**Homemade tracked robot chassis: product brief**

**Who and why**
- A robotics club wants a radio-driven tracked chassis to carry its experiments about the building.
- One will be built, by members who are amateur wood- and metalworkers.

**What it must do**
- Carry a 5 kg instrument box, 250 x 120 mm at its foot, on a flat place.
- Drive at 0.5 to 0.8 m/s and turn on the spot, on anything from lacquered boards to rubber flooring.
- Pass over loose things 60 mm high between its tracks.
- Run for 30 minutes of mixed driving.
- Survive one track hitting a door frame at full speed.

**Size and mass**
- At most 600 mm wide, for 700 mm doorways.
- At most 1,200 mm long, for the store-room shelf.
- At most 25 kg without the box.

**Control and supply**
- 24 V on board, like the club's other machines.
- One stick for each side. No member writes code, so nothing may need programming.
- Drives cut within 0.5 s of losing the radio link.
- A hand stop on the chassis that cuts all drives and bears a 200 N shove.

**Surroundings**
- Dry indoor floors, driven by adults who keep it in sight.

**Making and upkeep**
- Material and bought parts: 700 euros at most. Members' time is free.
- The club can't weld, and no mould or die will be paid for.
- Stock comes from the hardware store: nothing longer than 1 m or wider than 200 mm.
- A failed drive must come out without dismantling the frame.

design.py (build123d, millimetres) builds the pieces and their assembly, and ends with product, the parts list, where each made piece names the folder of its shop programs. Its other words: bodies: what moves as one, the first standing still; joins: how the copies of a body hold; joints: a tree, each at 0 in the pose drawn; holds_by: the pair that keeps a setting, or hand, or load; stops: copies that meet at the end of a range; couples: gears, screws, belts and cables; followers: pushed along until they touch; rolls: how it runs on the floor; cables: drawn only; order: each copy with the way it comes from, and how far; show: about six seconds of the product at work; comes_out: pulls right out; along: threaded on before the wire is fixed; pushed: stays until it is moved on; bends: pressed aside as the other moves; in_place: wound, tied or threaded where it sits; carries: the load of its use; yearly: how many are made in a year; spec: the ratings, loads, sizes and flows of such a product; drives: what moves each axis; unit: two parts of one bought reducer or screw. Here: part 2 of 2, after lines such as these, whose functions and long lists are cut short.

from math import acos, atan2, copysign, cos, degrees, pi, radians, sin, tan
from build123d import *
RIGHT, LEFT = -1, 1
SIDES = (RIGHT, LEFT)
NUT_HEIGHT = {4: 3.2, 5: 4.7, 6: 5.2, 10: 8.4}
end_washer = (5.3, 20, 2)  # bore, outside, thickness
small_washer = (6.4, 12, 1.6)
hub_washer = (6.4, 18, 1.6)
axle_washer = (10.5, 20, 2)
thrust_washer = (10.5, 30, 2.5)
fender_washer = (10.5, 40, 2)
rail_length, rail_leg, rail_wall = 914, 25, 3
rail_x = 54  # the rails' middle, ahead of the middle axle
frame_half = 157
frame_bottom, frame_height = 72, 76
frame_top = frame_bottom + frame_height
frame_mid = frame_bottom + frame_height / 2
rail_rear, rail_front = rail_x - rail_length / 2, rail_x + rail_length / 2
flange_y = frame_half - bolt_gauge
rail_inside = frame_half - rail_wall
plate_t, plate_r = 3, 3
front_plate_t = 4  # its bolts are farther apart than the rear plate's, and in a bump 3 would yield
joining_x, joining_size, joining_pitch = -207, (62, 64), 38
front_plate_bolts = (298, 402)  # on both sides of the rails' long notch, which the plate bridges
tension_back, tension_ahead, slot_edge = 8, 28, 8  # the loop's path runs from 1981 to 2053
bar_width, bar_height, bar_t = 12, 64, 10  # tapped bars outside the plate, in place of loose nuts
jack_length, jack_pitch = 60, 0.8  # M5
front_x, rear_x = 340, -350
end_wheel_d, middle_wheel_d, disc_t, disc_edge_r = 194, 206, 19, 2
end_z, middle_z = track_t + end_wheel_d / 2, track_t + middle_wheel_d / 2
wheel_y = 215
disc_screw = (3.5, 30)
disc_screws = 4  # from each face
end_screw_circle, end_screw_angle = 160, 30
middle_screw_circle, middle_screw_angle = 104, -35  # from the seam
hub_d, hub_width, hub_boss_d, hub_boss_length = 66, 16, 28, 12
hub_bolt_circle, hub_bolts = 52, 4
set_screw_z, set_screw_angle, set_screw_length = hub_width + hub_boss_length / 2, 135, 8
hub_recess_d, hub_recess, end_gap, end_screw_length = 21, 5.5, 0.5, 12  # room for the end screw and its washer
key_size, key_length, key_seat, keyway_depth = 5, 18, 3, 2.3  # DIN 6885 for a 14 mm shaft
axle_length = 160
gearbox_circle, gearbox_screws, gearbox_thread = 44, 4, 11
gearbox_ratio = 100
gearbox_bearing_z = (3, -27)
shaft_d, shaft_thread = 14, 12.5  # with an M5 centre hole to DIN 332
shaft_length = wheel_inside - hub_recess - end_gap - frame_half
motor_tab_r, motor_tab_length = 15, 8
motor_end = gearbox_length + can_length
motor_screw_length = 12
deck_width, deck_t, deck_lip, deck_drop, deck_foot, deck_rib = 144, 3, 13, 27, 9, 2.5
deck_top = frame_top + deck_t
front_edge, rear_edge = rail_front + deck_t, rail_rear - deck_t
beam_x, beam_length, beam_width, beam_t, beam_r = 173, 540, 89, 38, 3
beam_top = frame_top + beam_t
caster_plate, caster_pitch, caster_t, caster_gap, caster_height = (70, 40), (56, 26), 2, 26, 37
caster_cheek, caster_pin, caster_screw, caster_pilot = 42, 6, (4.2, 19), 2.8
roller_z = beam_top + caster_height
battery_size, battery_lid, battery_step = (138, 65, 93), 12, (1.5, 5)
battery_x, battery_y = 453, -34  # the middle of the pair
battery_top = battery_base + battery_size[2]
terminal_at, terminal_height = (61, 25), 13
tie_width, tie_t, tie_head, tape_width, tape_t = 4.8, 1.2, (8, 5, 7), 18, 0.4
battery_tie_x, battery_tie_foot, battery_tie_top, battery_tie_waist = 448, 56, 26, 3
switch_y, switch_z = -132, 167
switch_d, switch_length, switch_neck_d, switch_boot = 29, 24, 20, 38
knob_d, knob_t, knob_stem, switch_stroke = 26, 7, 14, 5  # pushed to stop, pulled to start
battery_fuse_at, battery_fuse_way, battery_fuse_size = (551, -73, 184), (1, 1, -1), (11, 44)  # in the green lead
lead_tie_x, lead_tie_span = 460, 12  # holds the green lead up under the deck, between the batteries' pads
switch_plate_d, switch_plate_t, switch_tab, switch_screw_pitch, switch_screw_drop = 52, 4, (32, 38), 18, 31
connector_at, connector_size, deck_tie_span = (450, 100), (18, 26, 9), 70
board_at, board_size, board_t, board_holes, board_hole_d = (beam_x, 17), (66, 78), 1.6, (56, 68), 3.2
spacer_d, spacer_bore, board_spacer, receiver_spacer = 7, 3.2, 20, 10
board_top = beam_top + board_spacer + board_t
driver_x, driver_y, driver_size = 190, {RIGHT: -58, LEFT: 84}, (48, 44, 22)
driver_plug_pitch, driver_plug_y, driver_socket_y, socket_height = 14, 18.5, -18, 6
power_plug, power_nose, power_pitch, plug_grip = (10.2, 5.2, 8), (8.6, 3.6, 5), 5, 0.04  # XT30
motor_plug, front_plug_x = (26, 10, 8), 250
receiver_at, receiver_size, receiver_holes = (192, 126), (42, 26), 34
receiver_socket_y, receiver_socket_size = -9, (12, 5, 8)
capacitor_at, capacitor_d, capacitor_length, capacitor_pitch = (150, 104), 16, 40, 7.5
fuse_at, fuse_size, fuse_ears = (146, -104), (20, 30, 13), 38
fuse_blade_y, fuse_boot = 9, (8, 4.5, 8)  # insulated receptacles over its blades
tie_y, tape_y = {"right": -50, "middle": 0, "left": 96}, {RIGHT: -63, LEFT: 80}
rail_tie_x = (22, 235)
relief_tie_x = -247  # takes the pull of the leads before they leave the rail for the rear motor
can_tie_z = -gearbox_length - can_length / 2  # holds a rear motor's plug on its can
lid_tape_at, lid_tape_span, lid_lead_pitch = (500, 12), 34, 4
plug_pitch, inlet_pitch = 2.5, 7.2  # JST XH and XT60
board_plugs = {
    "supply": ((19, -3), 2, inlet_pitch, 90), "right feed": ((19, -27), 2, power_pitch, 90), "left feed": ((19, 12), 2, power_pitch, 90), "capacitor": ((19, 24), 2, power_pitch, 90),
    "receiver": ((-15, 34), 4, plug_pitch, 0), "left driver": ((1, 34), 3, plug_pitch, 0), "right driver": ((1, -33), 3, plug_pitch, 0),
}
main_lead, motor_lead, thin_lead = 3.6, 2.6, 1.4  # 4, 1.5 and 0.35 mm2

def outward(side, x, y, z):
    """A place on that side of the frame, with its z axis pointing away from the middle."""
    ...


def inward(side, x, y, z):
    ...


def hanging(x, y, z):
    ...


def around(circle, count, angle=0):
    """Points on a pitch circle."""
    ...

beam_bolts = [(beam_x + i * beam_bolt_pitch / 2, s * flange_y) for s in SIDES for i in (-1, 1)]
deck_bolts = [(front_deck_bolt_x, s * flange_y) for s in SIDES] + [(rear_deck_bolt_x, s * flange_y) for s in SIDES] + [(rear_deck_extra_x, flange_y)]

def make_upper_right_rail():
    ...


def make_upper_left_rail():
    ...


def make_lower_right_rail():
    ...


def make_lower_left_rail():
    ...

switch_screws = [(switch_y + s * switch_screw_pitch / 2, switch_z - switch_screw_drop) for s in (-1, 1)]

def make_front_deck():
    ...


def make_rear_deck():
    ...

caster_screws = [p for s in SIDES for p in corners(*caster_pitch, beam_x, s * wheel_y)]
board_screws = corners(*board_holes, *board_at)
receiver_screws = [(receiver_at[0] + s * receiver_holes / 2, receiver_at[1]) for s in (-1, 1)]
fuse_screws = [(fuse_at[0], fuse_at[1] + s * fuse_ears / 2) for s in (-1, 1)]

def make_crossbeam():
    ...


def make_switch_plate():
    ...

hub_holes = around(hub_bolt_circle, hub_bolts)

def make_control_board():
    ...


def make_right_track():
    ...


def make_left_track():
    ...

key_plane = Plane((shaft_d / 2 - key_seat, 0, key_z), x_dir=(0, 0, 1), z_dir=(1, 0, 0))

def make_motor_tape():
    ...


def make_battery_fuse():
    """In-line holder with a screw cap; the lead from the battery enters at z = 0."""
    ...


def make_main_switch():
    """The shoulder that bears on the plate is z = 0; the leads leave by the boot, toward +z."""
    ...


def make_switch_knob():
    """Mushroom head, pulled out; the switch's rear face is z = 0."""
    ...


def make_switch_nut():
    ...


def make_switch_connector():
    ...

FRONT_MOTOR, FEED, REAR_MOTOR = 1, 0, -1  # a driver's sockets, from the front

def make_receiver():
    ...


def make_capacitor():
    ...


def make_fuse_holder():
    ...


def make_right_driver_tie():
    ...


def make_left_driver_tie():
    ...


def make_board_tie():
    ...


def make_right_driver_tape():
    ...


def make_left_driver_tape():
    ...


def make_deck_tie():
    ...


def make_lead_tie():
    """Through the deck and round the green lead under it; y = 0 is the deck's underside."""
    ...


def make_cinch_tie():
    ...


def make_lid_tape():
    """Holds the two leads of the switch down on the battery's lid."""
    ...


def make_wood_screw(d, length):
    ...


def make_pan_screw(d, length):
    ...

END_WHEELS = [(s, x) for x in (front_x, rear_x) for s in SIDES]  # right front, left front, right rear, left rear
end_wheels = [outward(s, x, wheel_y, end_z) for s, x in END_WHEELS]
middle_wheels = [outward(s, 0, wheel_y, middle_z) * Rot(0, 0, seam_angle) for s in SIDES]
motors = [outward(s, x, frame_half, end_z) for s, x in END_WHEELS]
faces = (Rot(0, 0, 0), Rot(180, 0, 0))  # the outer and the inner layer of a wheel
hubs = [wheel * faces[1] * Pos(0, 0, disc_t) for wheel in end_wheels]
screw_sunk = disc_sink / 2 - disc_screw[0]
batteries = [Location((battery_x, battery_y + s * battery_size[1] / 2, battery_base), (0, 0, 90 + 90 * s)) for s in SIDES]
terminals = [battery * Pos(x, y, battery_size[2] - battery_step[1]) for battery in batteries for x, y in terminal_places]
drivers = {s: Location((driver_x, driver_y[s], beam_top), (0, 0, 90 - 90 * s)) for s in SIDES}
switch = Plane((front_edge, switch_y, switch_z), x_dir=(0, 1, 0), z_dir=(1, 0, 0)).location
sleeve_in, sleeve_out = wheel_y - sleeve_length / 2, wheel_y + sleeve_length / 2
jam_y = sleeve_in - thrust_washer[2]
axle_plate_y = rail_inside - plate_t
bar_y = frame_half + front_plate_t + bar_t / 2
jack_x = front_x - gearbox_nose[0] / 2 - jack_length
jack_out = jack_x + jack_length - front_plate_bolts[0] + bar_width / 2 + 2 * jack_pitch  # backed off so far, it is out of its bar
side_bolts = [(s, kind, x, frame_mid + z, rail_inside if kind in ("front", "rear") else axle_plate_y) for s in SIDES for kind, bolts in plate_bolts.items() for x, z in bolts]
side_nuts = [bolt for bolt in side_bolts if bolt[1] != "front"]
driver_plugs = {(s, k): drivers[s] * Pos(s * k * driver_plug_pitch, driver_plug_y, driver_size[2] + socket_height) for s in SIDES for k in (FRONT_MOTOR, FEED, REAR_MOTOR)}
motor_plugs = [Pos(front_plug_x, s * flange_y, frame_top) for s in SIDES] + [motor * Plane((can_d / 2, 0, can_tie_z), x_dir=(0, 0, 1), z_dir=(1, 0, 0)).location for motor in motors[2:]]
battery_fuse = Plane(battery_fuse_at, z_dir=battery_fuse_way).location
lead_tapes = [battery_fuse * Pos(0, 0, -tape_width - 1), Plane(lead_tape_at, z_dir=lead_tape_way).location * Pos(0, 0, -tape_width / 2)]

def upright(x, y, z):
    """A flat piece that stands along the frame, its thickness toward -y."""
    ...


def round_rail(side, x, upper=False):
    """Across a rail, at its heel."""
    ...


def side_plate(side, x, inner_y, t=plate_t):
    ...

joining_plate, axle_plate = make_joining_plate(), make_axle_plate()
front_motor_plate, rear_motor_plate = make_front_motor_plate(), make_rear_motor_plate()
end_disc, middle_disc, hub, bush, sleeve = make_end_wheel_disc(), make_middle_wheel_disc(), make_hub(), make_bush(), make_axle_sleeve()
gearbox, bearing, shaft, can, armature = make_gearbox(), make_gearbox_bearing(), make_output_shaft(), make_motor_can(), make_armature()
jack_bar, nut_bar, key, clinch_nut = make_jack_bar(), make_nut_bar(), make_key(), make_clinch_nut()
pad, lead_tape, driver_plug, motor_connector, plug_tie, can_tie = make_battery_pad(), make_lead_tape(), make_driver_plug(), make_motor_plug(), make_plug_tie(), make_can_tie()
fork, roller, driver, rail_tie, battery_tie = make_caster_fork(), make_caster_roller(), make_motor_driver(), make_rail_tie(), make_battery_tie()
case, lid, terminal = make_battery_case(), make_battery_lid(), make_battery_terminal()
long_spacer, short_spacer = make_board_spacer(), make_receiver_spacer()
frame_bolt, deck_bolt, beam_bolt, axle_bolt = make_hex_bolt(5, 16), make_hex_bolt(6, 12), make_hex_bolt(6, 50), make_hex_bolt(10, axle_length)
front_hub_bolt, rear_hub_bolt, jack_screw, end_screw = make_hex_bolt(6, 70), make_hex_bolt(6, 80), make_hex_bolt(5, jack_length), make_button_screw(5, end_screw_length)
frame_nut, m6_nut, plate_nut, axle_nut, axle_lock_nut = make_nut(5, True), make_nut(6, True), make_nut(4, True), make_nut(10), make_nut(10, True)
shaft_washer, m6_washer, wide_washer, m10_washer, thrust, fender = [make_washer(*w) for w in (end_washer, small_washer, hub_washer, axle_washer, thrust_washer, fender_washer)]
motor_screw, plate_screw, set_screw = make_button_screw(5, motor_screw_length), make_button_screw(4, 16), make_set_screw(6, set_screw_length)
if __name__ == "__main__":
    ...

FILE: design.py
    wood_screw, pan_screw, long_screw, short_screw, fuse_screw = make_wood_screw(*disc_screw), make_pan_screw(*caster_screw), make_pan_screw(2.9, 38), make_pan_screw(2.9, 25), make_pan_screw(2.9, 16)

    assembly = Compound(children=[
        Location((rail_x, -frame_half, frame_bottom)) * make_lower_right_rail(),  # Lower right rail-1
        Location((rail_x, frame_half, frame_bottom), (0, 0, 180)) * make_lower_left_rail(),  # Lower left rail-1
        Location((rail_x, -frame_half, frame_top), (0, 180, 0)) * make_upper_right_rail(),  # Upper right rail-1
        Location((rail_x, frame_half, frame_top), (180, 0, 0)) * make_upper_left_rail(),  # Upper left rail-1
        *[side_plate(s, joining_x, axle_plate_y) * joining_plate for s in SIDES],  # Joining plate
        *[side_plate(s, 0, axle_plate_y) * axle_plate for s in SIDES],  # Axle plate
        *[side_plate(s, front_x, frame_half, front_plate_t) * front_motor_plate for s in SIDES],  # Front motor plate
        *[side_plate(s, rear_x, frame_half) * rear_motor_plate for s in SIDES],  # Rear motor plate
        *[side_plate(s, front_plate_bolts[0], frame_half + front_plate_t, bar_t) * jack_bar for s in SIDES],  # Jack bar
        *[side_plate(s, front_plate_bolts[1], frame_half + front_plate_t, bar_t) * nut_bar for s in SIDES],  # Nut bar
        *[Location((jack_x, s * bar_y, end_z), (0, -90, 0)) * jack_screw for s in SIDES],  # Jack screw
        *[inward(s, x, y, z) * frame_bolt for s, _, x, z, y in side_bolts],  # Frame bolt
        *[outward(s, x, y + rail_wall + plate_t, z) * frame_nut for s, _, x, z, y in side_nuts],  # Frame nut
        Location((front_edge, 0, frame_top)) * make_front_deck(),  # Front deck-1
        Location((rear_edge, 0, frame_top), (0, 0, 180)) * make_rear_deck(),  # Rear deck-1
        *[Pos(x, y, deck_top) * deck_bolt for x, y in deck_bolts],  # Deck bolt
        Location((beam_x, 0, frame_top)) * make_crossbeam(),  # Crossbeam-1
        *[Pos(x, y, beam_top) * m6_washer for x, y in beam_bolts],  # Beam washer
        *[Pos(x, y, beam_top + small_washer[2]) * beam_bolt for x, y in beam_bolts],  # Beam bolt
        *[hanging(x, y, frame_top - rail_wall) * clinch_nut for x, y in deck_bolts + beam_bolts],  # Deck nut

        *[motor * gearbox for motor in motors],  # Gearbox
        *[motor * Pos(0, 0, z) * bearing for motor in motors for z in gearbox_bearing_z],  # Gearbox bearing
        *[motor * shaft for motor in motors],  # Output shaft
        *[motor * can for motor in motors],  # Motor can
        *[motor * armature for motor in motors],  # Armature
        *[motor * Pos(x, y, t) * motor_screw for motor, t in zip(motors, (front_plate_t, front_plate_t, plate_t, plate_t)) for x, y in around(gearbox_circle, gearbox_screws, 45)],  # Motor screw
        *[motor * key_plane.location * key for motor in motors],  # Key
        motors[0] * Pos(0, 0, 2 - motor_end) * make_motor_tape(),  # Motor tape-1

        *[wheel * face * end_disc for wheel in end_wheels for face in faces],  # End wheel disc
        *[wheel * face * middle_disc for wheel in middle_wheels for face in faces],  # Middle wheel disc
        *[wheel * face * Pos(x, y, disc_t - screw_sunk) * wood_screw for wheel in end_wheels for face in faces for x, y in around(end_screw_circle, disc_screws, end_screw_angle)],  # Disc screw
        *[wheel * face * Pos(x, y, disc_t - screw_sunk) * wood_screw for wheel in middle_wheels for face in faces for x, y in around(middle_screw_circle, disc_screws, middle_screw_angle)],  # Disc screw
        *[place * hub for place in hubs],  # Hub
        *[place * Rot(0, 0, set_screw_angle) * Pos(shaft_d / 2 + set_screw_length, 0, set_screw_z) * Rot(0, 90, 0) * set_screw for place in hubs],  # Set screw
        *[motor * Pos(0, 0, shaft_length + end_gap) * shaft_washer for motor in motors],  # End washer
        *[motor * Pos(0, 0, shaft_length + end_gap + end_washer[2]) * end_screw for motor in motors],  # End screw
        *[place * Pos(x, y, hub_width) * front_hub_bolt for place in hubs[:2] for x, y in hub_holes],  # Front hub bolt
        *[place * Pos(x, y, hub_width) * rear_hub_bolt for place in hubs[2:] for x, y in hub_holes],  # Rear hub bolt
        *[wheel * Pos(x, y, disc_t) * wide_washer for wheel in end_wheels for x, y in hub_holes],  # Hub washer
        *[wheel * Pos(x, y, disc_t + hub_washer[2]) * m6_nut for wheel in end_wheels for x, y in hub_holes],  # Hub nut

        *[wheel * face * Pos(0, 0, disc_t) * bush for wheel in middle_wheels for face in faces],  # Bush
        *[outward(s, 0, sleeve_in, middle_z) * sleeve for s in SIDES],  # Axle sleeve
        *[outward(s, 0, y, middle_z) * thrust for s in SIDES for y in (sleeve_out, jam_y)],  # Thrust washer
        *[outward(s, 0, sleeve_out + thrust_washer[2], middle_z) * axle_bolt for s in SIDES],  # Axle bolt
        *[inward(s, 0, y, middle_z) * axle_nut for s in SIDES for y in (jam_y, jam_y - NUT_HEIGHT[10], rail_inside + axle_washer[2] + NUT_HEIGHT[10])],  # Axle nut
        *[inward(s, 0, axle_plate_y - fender_washer[2], middle_z) * axle_lock_nut for s in SIDES],  # Axle lock nut
        *[outward(s, 0, rail_inside, middle_z) * m10_washer for s in SIDES],  # Axle washer
        *[inward(s, 0, axle_plate_y, middle_z) * fender for s in SIDES],  # Fender washer

        *[Pos(beam_x, s * wheel_y, beam_top) * fork for s in SIDES],  # Caster fork
        *[outward(s, beam_x, wheel_y, roller_z) * roller for s in SIDES],  # Caster roller
        *[Pos(x, y, beam_top + caster_t) * pan_screw for x, y in caster_screws],  # Caster screw
        upright(0, -wheel_y, 0) * make_right_track(),  # Right track-1
        upright(0, wheel_y, 0) * make_left_track(),  # Left track-1

        *[Pos(battery_tie_x, battery.position.Y, deck_top) * pad for battery in batteries],  # Battery pad
        *[battery * case for battery in batteries],  # Battery case
        *[battery * Pos(0, 0, battery_size[2] - battery_lid) * lid for battery in batteries],  # Battery lid
        *[place * terminal for place in terminals],  # Battery terminal
        *[Location((battery_tie_x, battery_y, deck_top), (0, 0, turn)) * battery_tie for turn in (0, 180)],  # Battery tie
        upright(battery_tie_x, battery_y, battery_top) * make_cinch_tie(),  # Cinch tie-1
        Pos(*lid_tape_at, battery_top) * make_lid_tape(),  # Lid tape-1
        battery_fuse * make_battery_fuse(),  # Battery fuse-1
        *[place * lead_tape for place in lead_tapes],  # Lead tape
        switch * make_switch_plate(),  # Switch plate-1
        switch * make_main_switch(),  # Main switch-1
        switch * Pos(0, 0, -switch_length) * make_switch_knob(),  # Switch knob-1
        switch * Pos(0, 0, switch_plate_t) * make_switch_nut(),  # Switch nut-1
        *[switch * Pos(y - switch_y, z - switch_z, switch_plate_t) * plate_screw for y, z in switch_screws],  # Switch plate screw
        *[switch * hanging(y - switch_y, z - switch_z, -deck_t) * plate_nut for y, z in switch_screws],  # Switch plate nut
        Pos(*connector_at, deck_top) * make_switch_connector(),  # Switch connector-1
        upright(*connector_at, deck_top) * make_deck_tie(),  # Deck tie-1
        Location((lead_tie_x, battery_y, frame_top), (90, 90, 0)) * make_lead_tie(),  # Lead tie-1

        *[Pos(x, y, beam_top) * long_spacer for x, y in board_screws],  # Board spacer
        Pos(*board_at, beam_top + board_spacer) * make_control_board(),  # Control board-1
        *[Pos(x, y, board_top) * long_screw for x, y in board_screws],  # Board screw
        *[Pos(x, y, beam_top) * short_spacer for x, y in receiver_screws],  # Receiver spacer
        Pos(*receiver_at, beam_top + receiver_spacer) * make_receiver(),  # Receiver-1
        *[Pos(x, y, beam_top + receiver_spacer + board_t) * short_screw for x, y in receiver_screws],  # Receiver screw
        Pos(*fuse_at, beam_top) * make_fuse_holder(),  # Fuse holder-1
        *[Pos(x, y, beam_top + 2) * fuse_screw for x, y in fuse_screws],  # Fuse holder screw
        *[drivers[s] * driver for s in SIDES],  # Motor driver
        *[place * driver_plug for place in driver_plugs.values()],  # Driver plug
        *[place * motor_connector for place in motor_plugs],  # Motor plug
        outward(LEFT, *capacitor_at, beam_top + capacitor_d / 2) * make_capacitor(),  # Capacitor-1
        upright(beam_x, tie_y["right"], beam_top) * make_right_driver_tie(),  # Right driver tie-1
        upright(beam_x, tie_y["middle"], beam_top) * make_board_tie(),  # Board tie-1
        upright(beam_x, tie_y["left"], beam_top) * make_left_driver_tie(),  # Left driver tie-1
        upright(beam_x, tape_y[RIGHT], beam_top) * make_right_driver_tape(),  # Right driver tape-1
        upright(beam_x, tape_y[LEFT], beam_top) * make_left_driver_tape(),  # Left driver tape-1
        *[round_rail(s, x) * rail_tie for s in SIDES for x in rail_tie_x],  # Rail tie
        *[round_rail(s, relief_tie_x) * rail_tie for s in SIDES],  # Relief tie
        *[round_rail(s, front_plug_x, upper=True) * plug_tie for s in SIDES],  # Plug tie
        *[motor * Pos(0, 0, can_tie_z) * can_tie for motor in motors[2:]],  # Can tie
    ])


# ---------------------------------------------------------------- product


def copies(piece, count=1, group=0):
    """The names of the group-th set of count copies."""
    return [f"{piece}-{group * count + k + 1}" for k in range(count)]


def made(piece, material, finish):
    return {piece: {"folder": piece.lower().replace(" ", "_"), "material": material, "finish": finish}}


def bought(piece, name, finish=None, material=None, grams=None, **more):
    given = {"finish": finish, "material": material, "grams": grams}
    return {piece: {"bought": name, **{k: v for k, v in given.items() if v}, **more}}


def put(names, way=None, travel=30):
    return {"put": names, "from": list(way), "travel": travel} if way else {"put": names}


def tied(*names):
    return [{"put": [name], "in_place": "tied"} for name in names]


UP, DOWN, AHEAD, BACK = (0, 0, 1), (0, 0, -1), (1, 0, 0), (-1, 0, 0)
SIDE_NAME = {RIGHT: "right", LEFT: "left"}
END_NAMES = [f"{SIDE_NAME[s]} {'front' if x > 0 else 'rear'}" for s, x in END_WHEELS]


def hub_bolt_names(k):
    return copies("Front hub bolt" if k < 2 else "Rear hub bolt", hub_bolts, k % 2)


def fasteners(piece, places, side, plate, upper=(False, True)):
    """The names of the bolts or nuts of one plate, in the lower rail, the upper one or both."""
    return [f"{piece}-{n + 1}" for n, (s, kind, _, z, _) in enumerate(places) if (s, kind) == (side, plate) and (z > frame_mid) in upper]


def top_fasteners(piece, places, sides=SIDES, x_from=rail_rear, x_to=rail_front):
    """The names of those that stand on the upper rails."""
    return [f"{piece}-{n + 1}" for n, (x, y) in enumerate(places) if y / flange_y in sides and x_from < x < x_to]


def side_steps(k):
    """Each piece is bolted before the next one comes. Bolts without a lock nut have a nylon locking patch."""
    side = SIDES[k]
    out, back, name = (0, side, 0), (0, -side, 0), SIDE_NAME[side]
    bolted = lambda *which: [put(fasteners("Frame bolt", side_bolts, side, *which), back), put(fasteners("Frame nut", side_nuts, side, *which), out)]

    def drive(m, plate):
        return [{"group": f"{END_NAMES[m]} drive", "steps": [
            put([f"Gearbox-{m + 1}", *copies("Gearbox bearing", 2, m), f"Output shaft-{m + 1}", f"Motor can-{m + 1}", f"Armature-{m + 1}"]),
            put([plate], out, 40), put(copies("Motor screw", gearbox_screws, m), out), put([f"Key-{m + 1}"], AHEAD, 15),
        ]}, put([f"@{END_NAMES[m]} drive"], out, 150)]

    clamp_bolts = fasteners("Frame bolt", side_bolts, side, "front")
    return [{"group": f"{name} side", "steps": [
        put([f"Lower {name} rail-1"]), put([f"Joining plate-{k + 1}"], back), *bolted("joining", [False]),
        {"group": f"upper {name} rail", "steps": [put([f"Upper {name} rail-1"]), put(top_fasteners("Deck nut", deck_bolts + beam_bolts, [side]), DOWN)]},
        put([f"@upper {name} rail"], out), *bolted("joining", [True]),
        put([f"Axle plate-{k + 1}"], back), *bolted("axle"),
        *drive(k + 2, f"Rear motor plate-{k + 1}"), *bolted("rear"),
        *drive(k, f"Front motor plate-{k + 1}"),
        put([f"Jack bar-{k + 1}"], out), put(clamp_bolts[:2], back), put([f"Nut bar-{k + 1}"], out), put(clamp_bolts[2:], back),
    ]}]


def screw_steps(wheel, out, back):
    return [put(copies("Disc screw", disc_screws, 2 * wheel), out, 40), put(copies("Disc screw", disc_screws, 2 * wheel + 1), back, 40)]


def drive_steps(k):
    """The end screw is captive between hub and wheel, and is turned through the wheel's centre hole."""
    side = END_WHEELS[k][0]
    out, back, n = (0, side, 0), (0, -side, 0), k + 1
    outer, inner = copies("End wheel disc", 2, k)
    radial = (hubs[k] * Rot(0, 0, set_screw_angle) * Pos(1, 0, 0)).position - hubs[k].position
    return [
        {"group": f"{END_NAMES[k]} wheel", "steps": [
            put([inner]), put([outer], out), *screw_steps(k, out, back),
            {"group": f"{END_NAMES[k]} hub", "steps": [put([f"Hub-{n}"]), put([f"End washer-{n}"], out), put([f"End screw-{n}"], out)]},
            put([f"@{END_NAMES[k]} hub"], back),
            put(hub_bolt_names(k), back, 90),
            put(copies("Hub washer", hub_bolts, k), out),
            put(copies("Hub nut", hub_bolts, k), out),
        ]},
        put([f"@{END_NAMES[k]} wheel"], out, 50),
        put([f"Set screw-{n}"], radial, 15),
    ]


def idler_steps(k):
    """The layers are glued up on their sleeve, which keeps both bushes in line."""
    side = SIDES[k]
    out, back, n = (0, side, 0), (0, -side, 0), k + 1
    (outer_bush, inner_bush), (outer_washer, inner_washer), nuts = copies("Bush", 2, k), copies("Thrust washer", 2, k), copies("Axle nut", 3, k)
    outer, inner = copies("Middle wheel disc", 2, k)
    return [
        {"group": f"{SIDE_NAME[side]} middle wheel", "steps": [
            put([inner]), put([inner_bush], back), put([f"Axle sleeve-{n}"], out, 50),
            {"group": f"{SIDE_NAME[side]} outer layer", "steps": [put([outer]), put([outer_bush], out)]},
            put([f"@{SIDE_NAME[side]} outer layer"], out), *screw_steps(4 + k, out, back),
            put([outer_washer], out), put([f"Axle bolt-{n}"], out, 170),
            *[put([name], back, 130) for name in (inner_washer, *nuts, f"Axle washer-{n}")],
        ]},
        put([f"@{SIDE_NAME[side]} middle wheel"], out, 110),
        put([f"Fender washer-{n}"], back, 85), put([f"Axle lock nut-{n}"], back, 85),
    ]


def lead(d, finish, *points, last_on="frame"):
    """A wire through these points, each passed in the direction from the one before to the one after; the last two lie on the body named."""
    at = [Vector(p) for p in points]
    ways = [((at[k] - at[k - 1]).normalized() if k else Vector()) + ((at[k + 1] - at[k]).normalized() if k + 1 < len(at) else Vector()) for k in range(len(at))]
    bodies = ["frame"] * (len(at) - 2) + [last_on] * 2
    return {"d": d, "finish": finish, "through": [[body, [round(v, 2) for v in p], [round(v, 3) for v in way.normalized()]] for body, p, way in zip(bodies, at, ways)]}


def plugged(wire, first=None, last=None):
    """The wire, with the directions in which it leaves and enters its plugs."""
    for point, way in ((wire["through"][0], first), (wire["through"][-1], last)):
        point[2] = way or point[2]
    return wire


MINUS, PLUS = POLES = range(2)
RED, WHITE, YELLOW, GREEN = "#e0402e plastic", "#eeeae0 plastic", "#e6dc50 plastic", "#12806e plastic"


def driver_pole(side, socket, pole):
    return (driver_plugs[side, socket] * Pos((pole - 0.5) * power_pitch, 0, power_plug[2])).position


def driver_signal(side, k):
    """Ground, pulse and enable lie in the same order on both drivers, and the right one is turned round."""
    return (drivers[side] * Pos((k - 1) * plug_pitch, driver_socket_y, driver_size[2] + socket_height)).position


def pin(plug, k):
    (x, y), count, pitch, turn = board_plugs[plug]
    return Vector(board_at[0] + x, board_at[1] + y, board_top) + Vector((k - (count - 1) / 2) * pitch, 0).rotate(Axis.Z, turn)


def jumper(finish, start, end, rise, d=thin_lead):
    """A lead that arches from one upright pin to another."""
    top = (start + end) / 2
    return plugged(lead(d, finish, start, (top.X, top.Y, max(start.Z, end.Z) + rise), end), UP, DOWN)


def motor_leads(k):
    """Each motor has its own pair from the driver to its plug, and its own tails from there to its tabs, where they are soldered and sleeved.
    The rear pair is twisted and lies in the lower rail; the front tails hang in a loop, which gives the take-up its slack."""
    (side, x), tab_y, lay, wires = END_WHEELS[k], frame_half - motor_end - motor_tab_length / 2, 90, []
    for pole, way in zip(POLES, (-1, 1)):
        apart, tab_z = way * 2, end_z + way * motor_tab_r
        ahead, behind = [(motor_plugs[k] * Pos(end * motor_plug[0] / 2, side * way * power_pitch / 2, motor_plug[2] / 2)).position for end in (1, -1)]
        if x > 0:
            start, finish = driver_pole(side, FRONT_MOTOR, pole), ("#6b4434 plastic", "#2a8f5c plastic")[pole]
            wires += [plugged(lead(motor_lead, finish, start, start + Vector(13, side * 5, 8), (228 + apart, side * (116 + apart), 196), (224, behind.Y, 166), behind), UP, AHEAD),
                      plugged(lead(motor_lead, finish, ahead, (280 + apart, side * (130 + apart), 150), (282 + apart, side * 84, tab_z + 12), (284, side * 44, tab_z - 6),
                                   (front_x - 30, side * tab_y, tab_z), (front_x - 0.4, side * tab_y, tab_z), last_on=f"{SIDE_NAME[side]} motor plate"), AHEAD)]
        else:
            start, finish = driver_pole(side, REAR_MOTOR, pole), ("#1f6f5a plastic", "#d8cf3a plastic")[pole]
            twist = [(at, side * (flange_y - 1 + way * 1.4 * cos(2 * pi * at / lay)), frame_bottom + 6.5 + way * 1.4 * sin(2 * pi * at / lay)) for at in range(rail_tie_x[-1], relief_tie_x - lay // 4, -lay // 4)]
            wires += [plugged(lead(motor_lead, finish, start, (196, start.Y + side * (9 + apart), 237), (236, start.Y + side * (9 + apart), 220), (256, side * (106 + apart), 176),
                                   (268, side * (116 + apart), 125), (264, side * (132 + apart), 88), *twist, (-298, side * 126, 90 + apart), (-319, side * 98, ahead.Z - 2), ahead), UP, (0, -side, 0)),
                      plugged(lead(motor_lead, finish, behind, (rear_x + 20, side * (tab_y + 3), end_z + way * 10), (rear_x + 0.4, side * tab_y, tab_z)), (0, -side, 0), BACK)]
    return wires


battery_plus, near_minus, far_plus, battery_minus = [(place * Pos(0, 0, terminal_height + 1)).position for place in terminals]

fuse_in, fuse_out = [Vector(fuse_at[0], fuse_at[1] + s * fuse_blade_y, beam_top + fuse_size[2] + fuse_boot[2]) for s in (-1, 1)]
receiver_socket = Vector(receiver_at[0], receiver_at[1] + receiver_socket_y, beam_top + receiver_spacer + board_t + receiver_socket_size[2])
capacitor_legs = [Vector(capacitor_at[0] + s * capacitor_pitch / 2, capacitor_at[1] + capacitor_length / 2 + 4, beam_top + capacitor_d / 2) for s in (-1, 1)]
connector_pole = lambda pole, end: Vector(connector_at[0] + pole * 4, connector_at[1] + end * 9, deck_top + connector_size[2])
through_lead_tie = [(lead_tie_x + k * 16, battery_y + 2 * abs(k), frame_top - main_lead / 2 - 3 * abs(k)) for k in (1, 0, -1)]
along_z = lambda place, *zs: [(place * Pos(0, 0, z)).position for z in zs]


def switch_lead(pole, finish):
    y, z, boot = lid_tape_at[1] + pole * lid_lead_pitch / 2, battery_top + main_lead / 2, front_edge + switch_boot
    return lead(main_lead, finish, (boot, switch_y, switch_z + pole * 3), (boot + 24, switch_y + 6, switch_z - 7 + pole * 3), (591 + pole * 2, -98, 170), (580 + pole * 3, -58, 212),
                (552, y - 22, 246 + pole * 2), (lid_tape_at[0] + 24, y - 2, z + 1), *[(lid_tape_at[0] + k * tape_width / 2, y, z) for k in (1, 0, -1)],
                (474 + pole, y + 5, z + 3), (460 + pole * 3, y + 32, z + 3), (452 + pole * 4, 78, 226), connector_pole(pole, -1) + Vector(0, 0, 25), connector_pole(pole, -1))


GEARMOTOR = "planetary gearbox motor 45 mm, 24 V 45 W brushed with thermal cut-out, 100:1, 60 rpm, 5 N m rated at 2.6 A, 10 N m at 5 A, keyed 14 mm shaft in two 6903 bearings"
BATTERY = "sealed lead-acid battery 12 V 6.5 Ah, 138 x 65 x 101 over the terminals"
CASTER = "rigid castor, 50 mm polypropylene roller, plate 70 x 40"
SWITCH = "push-pull main switch 24 V 50 A with mushroom stop knob, detent, M20 neck and lead boot"
DRIVER = "two-channel H-bridge motor driver module 12 to 36 V, each channel limited to 5 A, opto-isolated servo-pulse and enable inputs, keyed sockets"
TIE, TAPE = "nylon cable tie 4.8 mm", "PVC insulating tape 18 mm"
STEEL, DARK, ORANGE, LIME, BLACK = "mild steel S235", "#3a3c40 paint", "#f2601e plastic", "#b4dc28 plastic", "black plastic"
gearbox_threads = [{"male": False, "d": 5, "pitch": 0.8, "from": [x, y, 0], "to": [x, y, -gearbox_thread]} for x, y in around(gearbox_circle, gearbox_screws, 45)]
shaft_threads = [{"male": False, "d": 5, "pitch": 0.8, "from": [0, 0, shaft_length], "to": [0, 0, shaft_length - shaft_thread]}]
wheel_speed, rated_torque, peak_torque = 360, 5, 10  # degrees a second, N m
bump = 570  # N, when one track meets a door frame at the top speed of 0.67 m/s

product = {
    "name": "Tracked robot chassis with bicycle-tyre tracks",
    "yearly": 1,
    "pieces": {
        **made("Lower right rail", STEEL, DARK), **made("Lower left rail", STEEL, DARK),
        **made("Upper right rail", STEEL, DARK), **made("Upper left rail", STEEL, DARK),
        **made("Joining plate", "aluminium 5052-H32", "aluminium"), **made("Axle plate", STEEL, DARK),
        **made("Front motor plate", STEEL, DARK), **made("Rear motor plate", STEEL, DARK),
        **made("Front deck", "aluminium 6063-T6", "aluminium"), **made("Rear deck", "aluminium 6063-T6", "aluminium"),
        **made("Crossbeam", "spruce", "spruce"),
        **made("End wheel disc", "pine", "pine"), **made("Middle wheel disc", "pine", "pine"),
        **made("Hub", "aluminium 6061-T6", "aluminium"),
        **made("Jack bar", "aluminium 6061-T6", "aluminium"), **made("Nut bar", "aluminium 6061-T6", "aluminium"),
        **made("Bush", "phosphor bronze", "bronze"),
        **made("Axle sleeve", "free-cutting steel 11SMnPb30", "steel"),
        **made("Switch plate", STEEL, "black paint"),
        **made("Board spacer", "acetal (POM)", BLACK), **made("Receiver spacer", "acetal (POM)", BLACK),
        **made("Control board", "FR4", "#d9a45b plastic"),
        **bought("Right track", "bicycle tyre 26 x 1.75 (47-559) with block tread, beads cut off: an endless friction belt", "black rubber", "rubber NR", 480),
        **bought("Left track", "bicycle tyre 26 x 1.75 (47-559) with arrow tread, beads cut off: an endless friction belt", "black rubber", "rubber NR", 480),
        **bought("Gearbox", GEARMOTOR, "steel", "steel", 235, threads=gearbox_threads),
        **bought("Gearbox bearing", GEARMOTOR, "steel", "steel", 18),
        **bought("Output shaft", GEARMOTOR, "steel", "steel", 200, threads=shaft_threads),
        **bought("Motor can", GEARMOTOR, "zinc steel", "steel", 165),
        **bought("Armature", GEARMOTOR, "copper", "steel", 110),
        **bought("Key", f"parallel key DIN 6885 A, {key_size} x {key_size} x {key_length}", "steel", "steel"),
        **bought("Caster fork", CASTER, "zinc steel", "steel", 75),
        **bought("Caster roller", CASTER, BLACK, "PP", 40),
        **bought("Battery case", BATTERY, BLACK, "ABS", 1760),  # with its plates and acid
        **bought("Battery lid", BATTERY, "#f5920f plastic", "ABS", 80),
        **bought("Battery terminal", BATTERY, "zinc steel", "brass", 8),
        **bought("Main switch", SWITCH, BLACK, "PA6", 55, threads=[{"male": True, "d": switch_neck_d, "pitch": 1, "from": [0, 0, 0], "to": [0, 0, 9]}]),
        **bought("Switch knob", SWITCH, BLACK, "PA6", 5),
        **bought("Switch nut", "panel nut M20 x 1", BLACK, "PA6", 2, threads=[{"male": False, "d": switch_neck_d, "pitch": 1, "from": [0, 0, 0], "to": [0, 0, 4]}]),
        **bought("Switch connector", "keyed two-pole plug and socket, 60 A", BLACK, "PA6", 8),
        **bought("Battery pad", "self-adhesive hook-and-loop tape 50 mm", BLACK, "PA6", 6),
        **bought("Battery fuse", "in-line fuse holder 32 V with screw cap and 25 A fuse", BLACK, "PA6", 10),
        **bought("Fuse holder", "blade fuse holder 32 V with lid, insulated receptacles and 15 A fuse", BLACK, "PA6", 15),
        **bought("Motor driver", DRIVER, "black paint", "aluminium", 80),
        **bought("Driver plug", "keyed two-pole plug XT30, 15 A", BLACK, "PA6", 1),
        **bought("Motor plug", "keyed two-pole plug and socket with latch, 15 A", WHITE, "PA6", 4),
        **bought("Receiver", "two-channel 2.4 GHz radio receiver 5 V with printed aerial, no pulses without a link, sold with a transmitter whose two sticks both move fore and aft", "#1c4a2c plastic", "FR4", 8),
        **bought("Capacitor", "electrolytic capacitor 2200 uF 50 V, 16 x 40", "#23202e plastic", "aluminium", 12),
        **bought("Battery tie", f"{TIE}, two joined", ORANGE, "PA6", flexible=True), **bought("Rail tie", TIE, ORANGE, "PA6", flexible=True),
        **bought("Cinch tie", "nylon cable tie 2.5 mm", LIME, "PA6", flexible=True), **bought("Deck tie", TIE, LIME, "PA6", flexible=True),
        **bought("Right driver tie", TIE, LIME, "PA6", flexible=True), **bought("Left driver tie", TIE, LIME, "PA6", flexible=True),
        **bought("Board tie", TIE, LIME, "PA6", flexible=True), **bought("Relief tie", TIE, BLACK, "PA6", flexible=True),
        **bought("Plug tie", TIE, BLACK, "PA6", flexible=True), **bought("Can tie", TIE, BLACK, "PA6", flexible=True),
        **bought("Lead tie", TIE, BLACK, "PA6", flexible=True), **bought("Lead tape", TAPE, "#e8e020 plastic", "PVC", flexible=True),
        **bought("Right driver tape", TAPE, BLACK, "PVC", flexible=True), **bought("Left driver tape", TAPE, BLACK, "PVC", flexible=True),
        **bought("Lid tape", TAPE, BLACK, "PVC", flexible=True), **bought("Motor tape", TAPE, "#e8e020 plastic", "PVC", flexible=True),
        **bought("Frame bolt", "ISO4017 M5x16"), **bought("Frame nut", "ISO7040 M5"), **bought("Jack screw", f"ISO4017 M5x{jack_length}"),
        **bought("End screw", f"ISO7380 M5x{end_screw_length}"), **bought("End washer", "fender washer 5.3 x 20 x 2", "zinc steel", "steel"),
        **bought("Deck bolt", "ISO4017 M6x12"), **bought("Deck nut", "CLINCH M6"),
        **bought("Beam bolt", "ISO4017 M6x50"), **bought("Beam washer", "ISO7089 M6"),
        **bought("Motor screw", f"ISO7380 M5x{motor_screw_length}"), **bought("Set screw", f"ISO4026 M6x{set_screw_length}", "blackened steel"),
        **bought("Disc screw", "WOOD 3.5x30", "blackened steel"),
        **bought("Front hub bolt", "ISO4017 M6x70"), **bought("Rear hub bolt", "ISO4017 M6x80"),
        **bought("Hub washer", "wide washer ISO 7093, 6.4 x 18 x 1.6", "zinc steel", "steel"), **bought("Hub nut", "ISO7040 M6"),
        **bought("Axle bolt", f"ISO4017 M10x{axle_length}"), **bought("Axle nut", "ISO4032 M10"), **bought("Axle lock nut", "ISO7040 M10"),
        **bought("Axle washer", "ISO7089 M10"),
        **bought("Thrust washer", "wide washer ISO 7093, 10.5 x 30 x 2.5", "zinc steel", "steel"),
        **bought("Fender washer", "fender washer 10.5 x 40 x 2", "zinc steel", "steel"),
        **bought("Caster screw", "TAPPING 4.2x19"), **bought("Board screw", "TAPPING 2.9x38"),
        **bought("Receiver screw", "TAPPING 2.9x25"), **bought("Fuse holder screw", "TAPPING 2.9x16"),
        **bought("Switch plate screw", "ISO7380 M4x16", "blackened steel"), **bought("Switch plate nut", "ISO10511 M4"),
    },
    "bodies": {
        "frame": ["Lower right rail-1"],
        **{f"{SIDE_NAME[s]} motor plate": [f"Front motor plate-{k + 1}", f"Gearbox-{k + 1}", *copies("Gearbox bearing", 2, k), f"Motor can-{k + 1}", *copies("Motor screw", gearbox_screws, k),
                                           *["Motor tape-1"] * (s == RIGHT)] for k, s in enumerate(SIDES)},
        **{f"{SIDE_NAME[s]} jack": [f"Jack screw-{k + 1}"] for k, s in enumerate(SIDES)},
        **{f"{name} wheel": [*copies("End wheel disc", 2, k), *copies("Disc screw", 2 * disc_screws, k), f"Hub-{k + 1}", f"Set screw-{k + 1}", f"Output shaft-{k + 1}",
                             f"Key-{k + 1}", f"End washer-{k + 1}", f"End screw-{k + 1}", *hub_bolt_names(k), *copies("Hub washer", hub_bolts, k), *copies("Hub nut", hub_bolts, k)] for k, name in enumerate(END_NAMES)},
        **{f"{name} rotor": [f"Armature-{k + 1}"] for k, name in enumerate(END_NAMES)},
        **{f"{SIDE_NAME[s]} middle wheel": [*copies("Middle wheel disc", 2, k), *copies("Disc screw", 2 * disc_screws, 4 + k), *copies("Bush", 2, k)] for k, s in enumerate(SIDES)},
        **{f"{SIDE_NAME[s]} roller": [f"Caster roller-{k + 1}"] for k, s in enumerate(SIDES)},
        "switch knob": ["Switch knob-1"],
    },
    "joins": [
        *[[*copies("End wheel disc", 2, k), "glue"] for k in range(4)],
        *[[*copies("Middle wheel disc", 2, k), "glue"] for k in range(2)],
        *[[f"Bush-{n}", f"Middle wheel disc-{n}", "press"] for n in (1, 2, 3, 4)],
        *[[nut, f"Upper {SIDE_NAME[s]} rail-1", "press"] for s in SIDES for nut in top_fasteners("Deck nut", deck_bolts + beam_bolts, [s])],
        *[[f"Battery pad-{n}", held, "glue"] for n in (1, 2) for held in ("Front deck-1", f"Battery case-{n}")],
        *[[plug, f"Motor driver-{k + 1}", "press"] for k in range(2) for plug in copies("Driver plug", 3, k)],
        *[[f"Plug tie-{k + 1}", held, "tie"] for k, s in enumerate(SIDES) for held in (f"Upper {SIDE_NAME[s]} rail-1", f"Motor plug-{k + 1}")],
        *[[f"Can tie-{n}", f"{held}-{n + 2}", "tie"] for n in (1, 2) for held in ("Motor can", "Motor plug")],
        *[[tie, held, "tie"] for tie in copies("Battery tie", 2) for held in ("Front deck-1", *copies("Battery lid", 2), "Cinch tie-1")],
        *[["Deck tie-1", held, "tie"] for held in ("Front deck-1", "Switch connector-1")], ["Lead tie-1", "Front deck-1", "tie"],
        *[["Right driver tie-1", held, "tie"] for held in ("Crossbeam-1", "Motor driver-1")],
        *[["Left driver tie-1", held, "tie"] for held in ("Crossbeam-1", "Motor driver-2", "Capacitor-1")],
        *[[f"{side} driver tape-1", held, "glue"] for n, side in ((1, "Right"), (2, "Left")) for held in ("Crossbeam-1", f"Motor driver-{n}")],
        *[["Board tie-1", held, "tie"] for held in ("Crossbeam-1", "Control board-1")],
        *[[tie, f"Lower {SIDE_NAME[s]} rail-1", "tie"] for k, s in enumerate(SIDES) for tie in (*copies("Rail tie", len(rail_tie_x), k), f"Relief tie-{k + 1}")],
        ["Motor tape-1", "Motor can-1", "glue"], ["Lid tape-1", "Battery lid-2", "glue"],
    ],
    "joints": [
        *[{"name": f"{SIDE_NAME[s]} jack", "type": "screw", "on": "frame", "moves": f"{SIDE_NAME[s]} jack", "at": [front_plate_bolts[0], s * bar_y, end_z], "axis": [1, 0, 0],
           "pitch": jack_pitch, "range": [round(360 * t / jack_pitch) for t in (-jack_out, tension_ahead)], "comes_out": True} for s in SIDES],
        *[{"name": f"{SIDE_NAME[s]} take-up", "type": "slide", "on": "frame", "moves": f"{SIDE_NAME[s]} motor plate", "at": [front_x, s * frame_half, end_z], "axis": [1, 0, 0],
           "range": [-tension_back, tension_ahead], "holds_by": [f"Nut bar-{k + 1}", f"Front motor plate-{k + 1}"]} for k, s in enumerate(SIDES)],
        *[{"name": f"{name} {part}", "type": "hinge", "on": f"{SIDE_NAME[s]} motor plate" if x > 0 else "frame", "moves": f"{name} {part}", "at": [x, s * y, end_z], "axis": [0, 1, 0]}
          for part, y in (("wheel", frame_half), ("rotor", frame_half - motor_end)) for name, (s, x) in zip(END_NAMES, END_WHEELS)],
        *[{"name": f"{SIDE_NAME[s]} {part}", "type": "hinge", "on": "frame", "moves": f"{SIDE_NAME[s]} {part}", "at": [x, s * wheel_y, z], "axis": [0, 1, 0]}
          for part, x, z in (("middle wheel", 0, middle_z), ("roller", beam_x, roller_z)) for s in SIDES],
        {"name": "main switch", "type": "slide", "on": "frame", "moves": "switch knob", "at": [front_edge - switch_length, switch_y, switch_z], "axis": [1, 0, 0],
         "range": [0, switch_stroke], "holds_by": ["Main switch-1", "Switch knob-1"]},
    ],
    "stops": [{"joint": f"{SIDE_NAME[s]} take-up", "at": end, "between": [f"Front motor plate-{k + 1}", fasteners("Frame bolt", side_bolts, s, "front")[0]]}
              for k, s in enumerate(SIDES) for end in (-tension_back, tension_ahead)],
    # With its bolts slackened, the plate is pushed on by the tip of the jack screw, which bears on the gearbox's nose
    "followers": [{"joint": f"{SIDE_NAME[s]} take-up", "between": [f"Gearbox-{k + 1}", f"Jack screw-{k + 1}"], "pushed": True} for k, s in enumerate(SIDES)],
    "bends": [[f"{SIDE_NAME[s].title()} track-1", layer] for k, s in enumerate(SIDES) for layer in copies("End wheel disc", 2, k)],
    "couples": [
        *[{"follows": f"{name} rotor", "drive": f"{name} wheel", "ratio": gearbox_ratio, "between": [f"Armature-{k + 1}", f"Output shaft-{k + 1}"], "unit": True} for k, name in enumerate(END_NAMES)],
        # The track drives by friction; each rear wheel has a motor of its own, and the track only keeps it in step with the front one
        *[{"follows": f"{SIDE_NAME[s]} {part}", "drive": f"{SIDE_NAME[s]} front wheel", "between": [follower, f"End wheel disc-{2 * k + 1}"], "belt": f"{SIDE_NAME[s].title()} track-1"}
          for k, s in enumerate(SIDES)
          for part, follower in (("rear wheel", f"End wheel disc-{2 * k + 5}"), ("middle wheel", f"Middle wheel disc-{2 * k + 1}"), ("roller", f"Caster roller-{k + 1}"))],
    ],
    "drives": [{"joint": f"{name} wheel", "by": [f"Motor can-{k + 1}", f"Armature-{k + 1}"], "rated": rated_torque, "peak": peak_torque, "speed": wheel_speed} for k, name in enumerate(END_NAMES)],
    # All six wheels run on the tracks' lower runs, which lie on the floor; the tracks go round with them, and unequal speeds steer
    "rolls": {"along": [1, 0, 0], "wheels": [[f"{SIDE_NAME[s]} front wheel", f"End wheel disc-{2 * k + 1}"] for k, s in enumerate(SIDES)]},
    # 24 V rail: two 12 V batteries in series, with one link. Plus runs by a 25 A fuse, 85 from its terminal, and the main switch, which cuts all drives,
    #   to the control board's inlet; minus runs there by the 15 A fuse on the beam, which opens first. The frame is on neither pole.
    #   4 mm2 leads; 4 A driving straight, 10 A in a skid turn, 20 A for a moment.
    # The board's copper hands the rail on to both drivers (10 A each at most) and to the capacitor, by 1.5 mm2 leads and keyed plugs.
    # Right and left driver: one channel for the front motor and one for the rear, each limited to 5 A (10 N m), by 1.5 mm2 leads and a keyed plug.
    #   A motor that stays stalled opens its own thermal cut-out.
    # 5 V rail: the board's converter, behind a 0.5 A fuse that sits on the rail's copper; 0.06 A for the receiver and the time-out.
    # Signals: one servo pulse a side, from a stick each, goes from the receiver by the board to both channels of that side's driver; there is no program.
    #   The board's time-out gives the enable line only while both pulses keep coming, and drops it after 0.1 s; the drivers then short the motors.
    #   Their inputs are opto-isolated, so no motor current can return by the 0.35 mm2 signal leads. There are no brakes, encoders or sensors.
    "cables": [
        lead(main_lead, BLACK, near_minus, (488, -37, battery_top + 4), (battery_tie_x, battery_y + 10, battery_top + 3.5), (422, -2, battery_top + 4), far_plus),
        lead(main_lead, GREEN, battery_plus, (528, -94, 242), (534, -92, 216), *along_z(lead_tapes[0], 0, tape_width / 2), battery_fuse.position),
        lead(main_lead, GREEN, *along_z(battery_fuse, battery_fuse_size[1]), (582, -34, 145), (574, -20, 131), *along_z(lead_tapes[1], 0, tape_width / 2, tape_width), (520, -10, 109), *through_lead_tie,
             (384, 10, 138), (356, 30, 148), (360, 62, 182), (412, 92, 210), connector_pole(-1, 1) + Vector(-4, 0, 30), connector_pole(-1, 1)),
        switch_lead(-1, WHITE), switch_lead(1, YELLOW),
        plugged(lead(main_lead, BLACK, connector_pole(1, 1), connector_pole(1, 1) + Vector(-4, 2, 38), (412, 104, 218), (352, 78, 182), (290, 50, 172), (240, 26, 204),
                     pin("supply", PLUS) + Vector(15, 2, 30), pin("supply", PLUS)), last=DOWN),
        lead(main_lead, BLACK, battery_minus, (382, -48, 262), (356, -92, 240), (308, -128, 205), (240, -126, 204), (182, -118, 218), fuse_in + Vector(10, 0, 13), fuse_in),
        plugged(lead(main_lead, BLACK, fuse_out, fuse_out + Vector(0, 16, 16), (146, -44, 216), (160, -8, 232), pin("supply", MINUS) + Vector(-12, -4, 31), pin("supply", MINUS)), UP, DOWN),
        *[jumper(finish, pin(f"{SIDE_NAME[s]} feed", pole), driver_pole(s, FEED, pole), 14 + 3 * pole, motor_lead) for s in SIDES for pole, finish in zip(POLES, (BLACK, RED))],
        *[wire for k in range(len(END_WHEELS)) for wire in motor_leads(k)],
        *[plugged(lead(motor_lead, finish, leg, leg + Vector(0, 12, 12), leg + Vector(0, 0, 24), leg + Vector(4, -44, 24), pin("capacitor", pole) + Vector(-13, 9, 22), pin("capacitor", pole)), (0, 1, 0), DOWN)
          for pole, finish, leg in zip(POLES, (BLACK, RED), capacitor_legs)],
        *[jumper(finish, receiver_socket + Vector((k - 1.5) * plug_pitch, 0, 0), pin("receiver", k), 28 + 2 * k) for k, finish in enumerate((BLACK, RED, GREEN, YELLOW))],
        *[jumper(finish, driver_signal(s, k), pin(f"{SIDE_NAME[s]} driver", k), 14 + 3 * k) for s in SIDES for k, finish in enumerate((BLACK, WHITE, ORANGE))],
    ],
    "order": [
        *side_steps(0), put(["@right side"]), put(["Rear deck-1"], UP, 40), put(top_fasteners("Deck bolt", deck_bolts, [RIGHT], x_to=0), UP),
        *side_steps(1), put(["@left side"], DOWN, 40), put(top_fasteners("Deck bolt", deck_bolts, [LEFT], x_to=0), UP),
        put(["Front deck-1"], UP, 40), put(top_fasteners("Deck bolt", deck_bolts, x_from=0), UP),
        put(["Crossbeam-1"], UP), put(copies("Beam washer", 4), UP), put(copies("Beam bolt", 4), UP, 65),
        *[step for k in range(2) for step in idler_steps(k)],
        *[step for k in range(4) for step in drive_steps(k)],
        *[put([f"Caster fork-{n}", f"Caster roller-{n}"], UP) for n in (1, 2)], put(copies("Caster screw", 8), UP, 60),
        # Each endless track is worked over the rims with its front motor plate slid back; the jack screw then draws it tight, and the plate's bolts are tightened
        *[{"put": [f"{side} track-1"], "in_place": "wound"} for side in ("Right", "Left")], put(copies("Jack screw", 2), BACK, 70),
        put(copies("Board spacer", 4) + copies("Receiver spacer", 2), UP), put(["Control board-1", "Receiver-1", "Fuse holder-1"], UP),
        put(copies("Board screw", 4) + copies("Receiver screw", 2) + copies("Fuse holder screw", 2), UP, 45),
        put([*copies("Motor driver", 2), "Capacitor-1", "Switch connector-1", *copies("Motor plug", 2)], UP), put(copies("Driver plug", 6), UP),
        put(copies("Motor plug", 2, 1), AHEAD),
        *[{"put": [f"{what} tape-1"], "in_place": "wound"} for what in ("Right driver", "Left driver", "Motor")],
        *tied("Right driver tie-1", "Left driver tie-1", "Board tie-1", "Deck tie-1", "Lead tie-1", *copies("Rail tie", 2 * len(rail_tie_x)), *copies("Relief tie", 2), *copies("Plug tie", 2), *copies("Can tie", 2)),
        put(["Switch plate-1"], AHEAD), put(copies("Switch plate screw", 2), AHEAD),
        {"put": copies("Switch plate nut", 2), "path": [[-12, 0, 0], [0, 0, -25], [40, 0, 0]]},
        put(["Main switch-1", "Switch knob-1"], BACK, 45), put(["Switch nut-1"], AHEAD, 45),
        put(copies("Battery pad", 2), UP),
        *[put([f"Battery case-{k + 1}", f"Battery lid-{k + 1}", *copies("Battery terminal", 2, k)], UP, 100) for k in range(2)],
        *tied(*copies("Battery tie", 2), "Cinch tie-1"), put(["Lid tape-1"], UP),
        *[{"put": [tape], "in_place": "wound"} for tape in copies("Lead tape", 2)], put(["Battery fuse-1"], AHEAD),
    ],
    "show": [{"move": {"roll": 700}, "seconds": 2}, {"move": {"roll": -300}, "seconds": 2.2}, {"move": {"roll": 0}, "seconds": 1},
             {"move": {"main switch": switch_stroke}, "seconds": 0.5}, {"move": {"main switch": 0}, "seconds": 0.5}],
    "carries": [{"on": ["Rear deck-1"], "newtons": 50}],
    "spec": {"grams": 18000, "size": [1050, 530, None], "volts": 24,
             "loads": [*[{"joint": f"{name} wheel", "newton_metres": peak_torque} for name in END_NAMES],
                       *[{"on": f"End wheel disc-{2 * k + 2}", "newtons": bump, "way": BACK if x > 0 else AHEAD, "at": [x + copysign(end_wheel_d / 2, x), s * (wheel_y - 1), end_z]} for k, (s, x) in enumerate(END_WHEELS)]]},
}
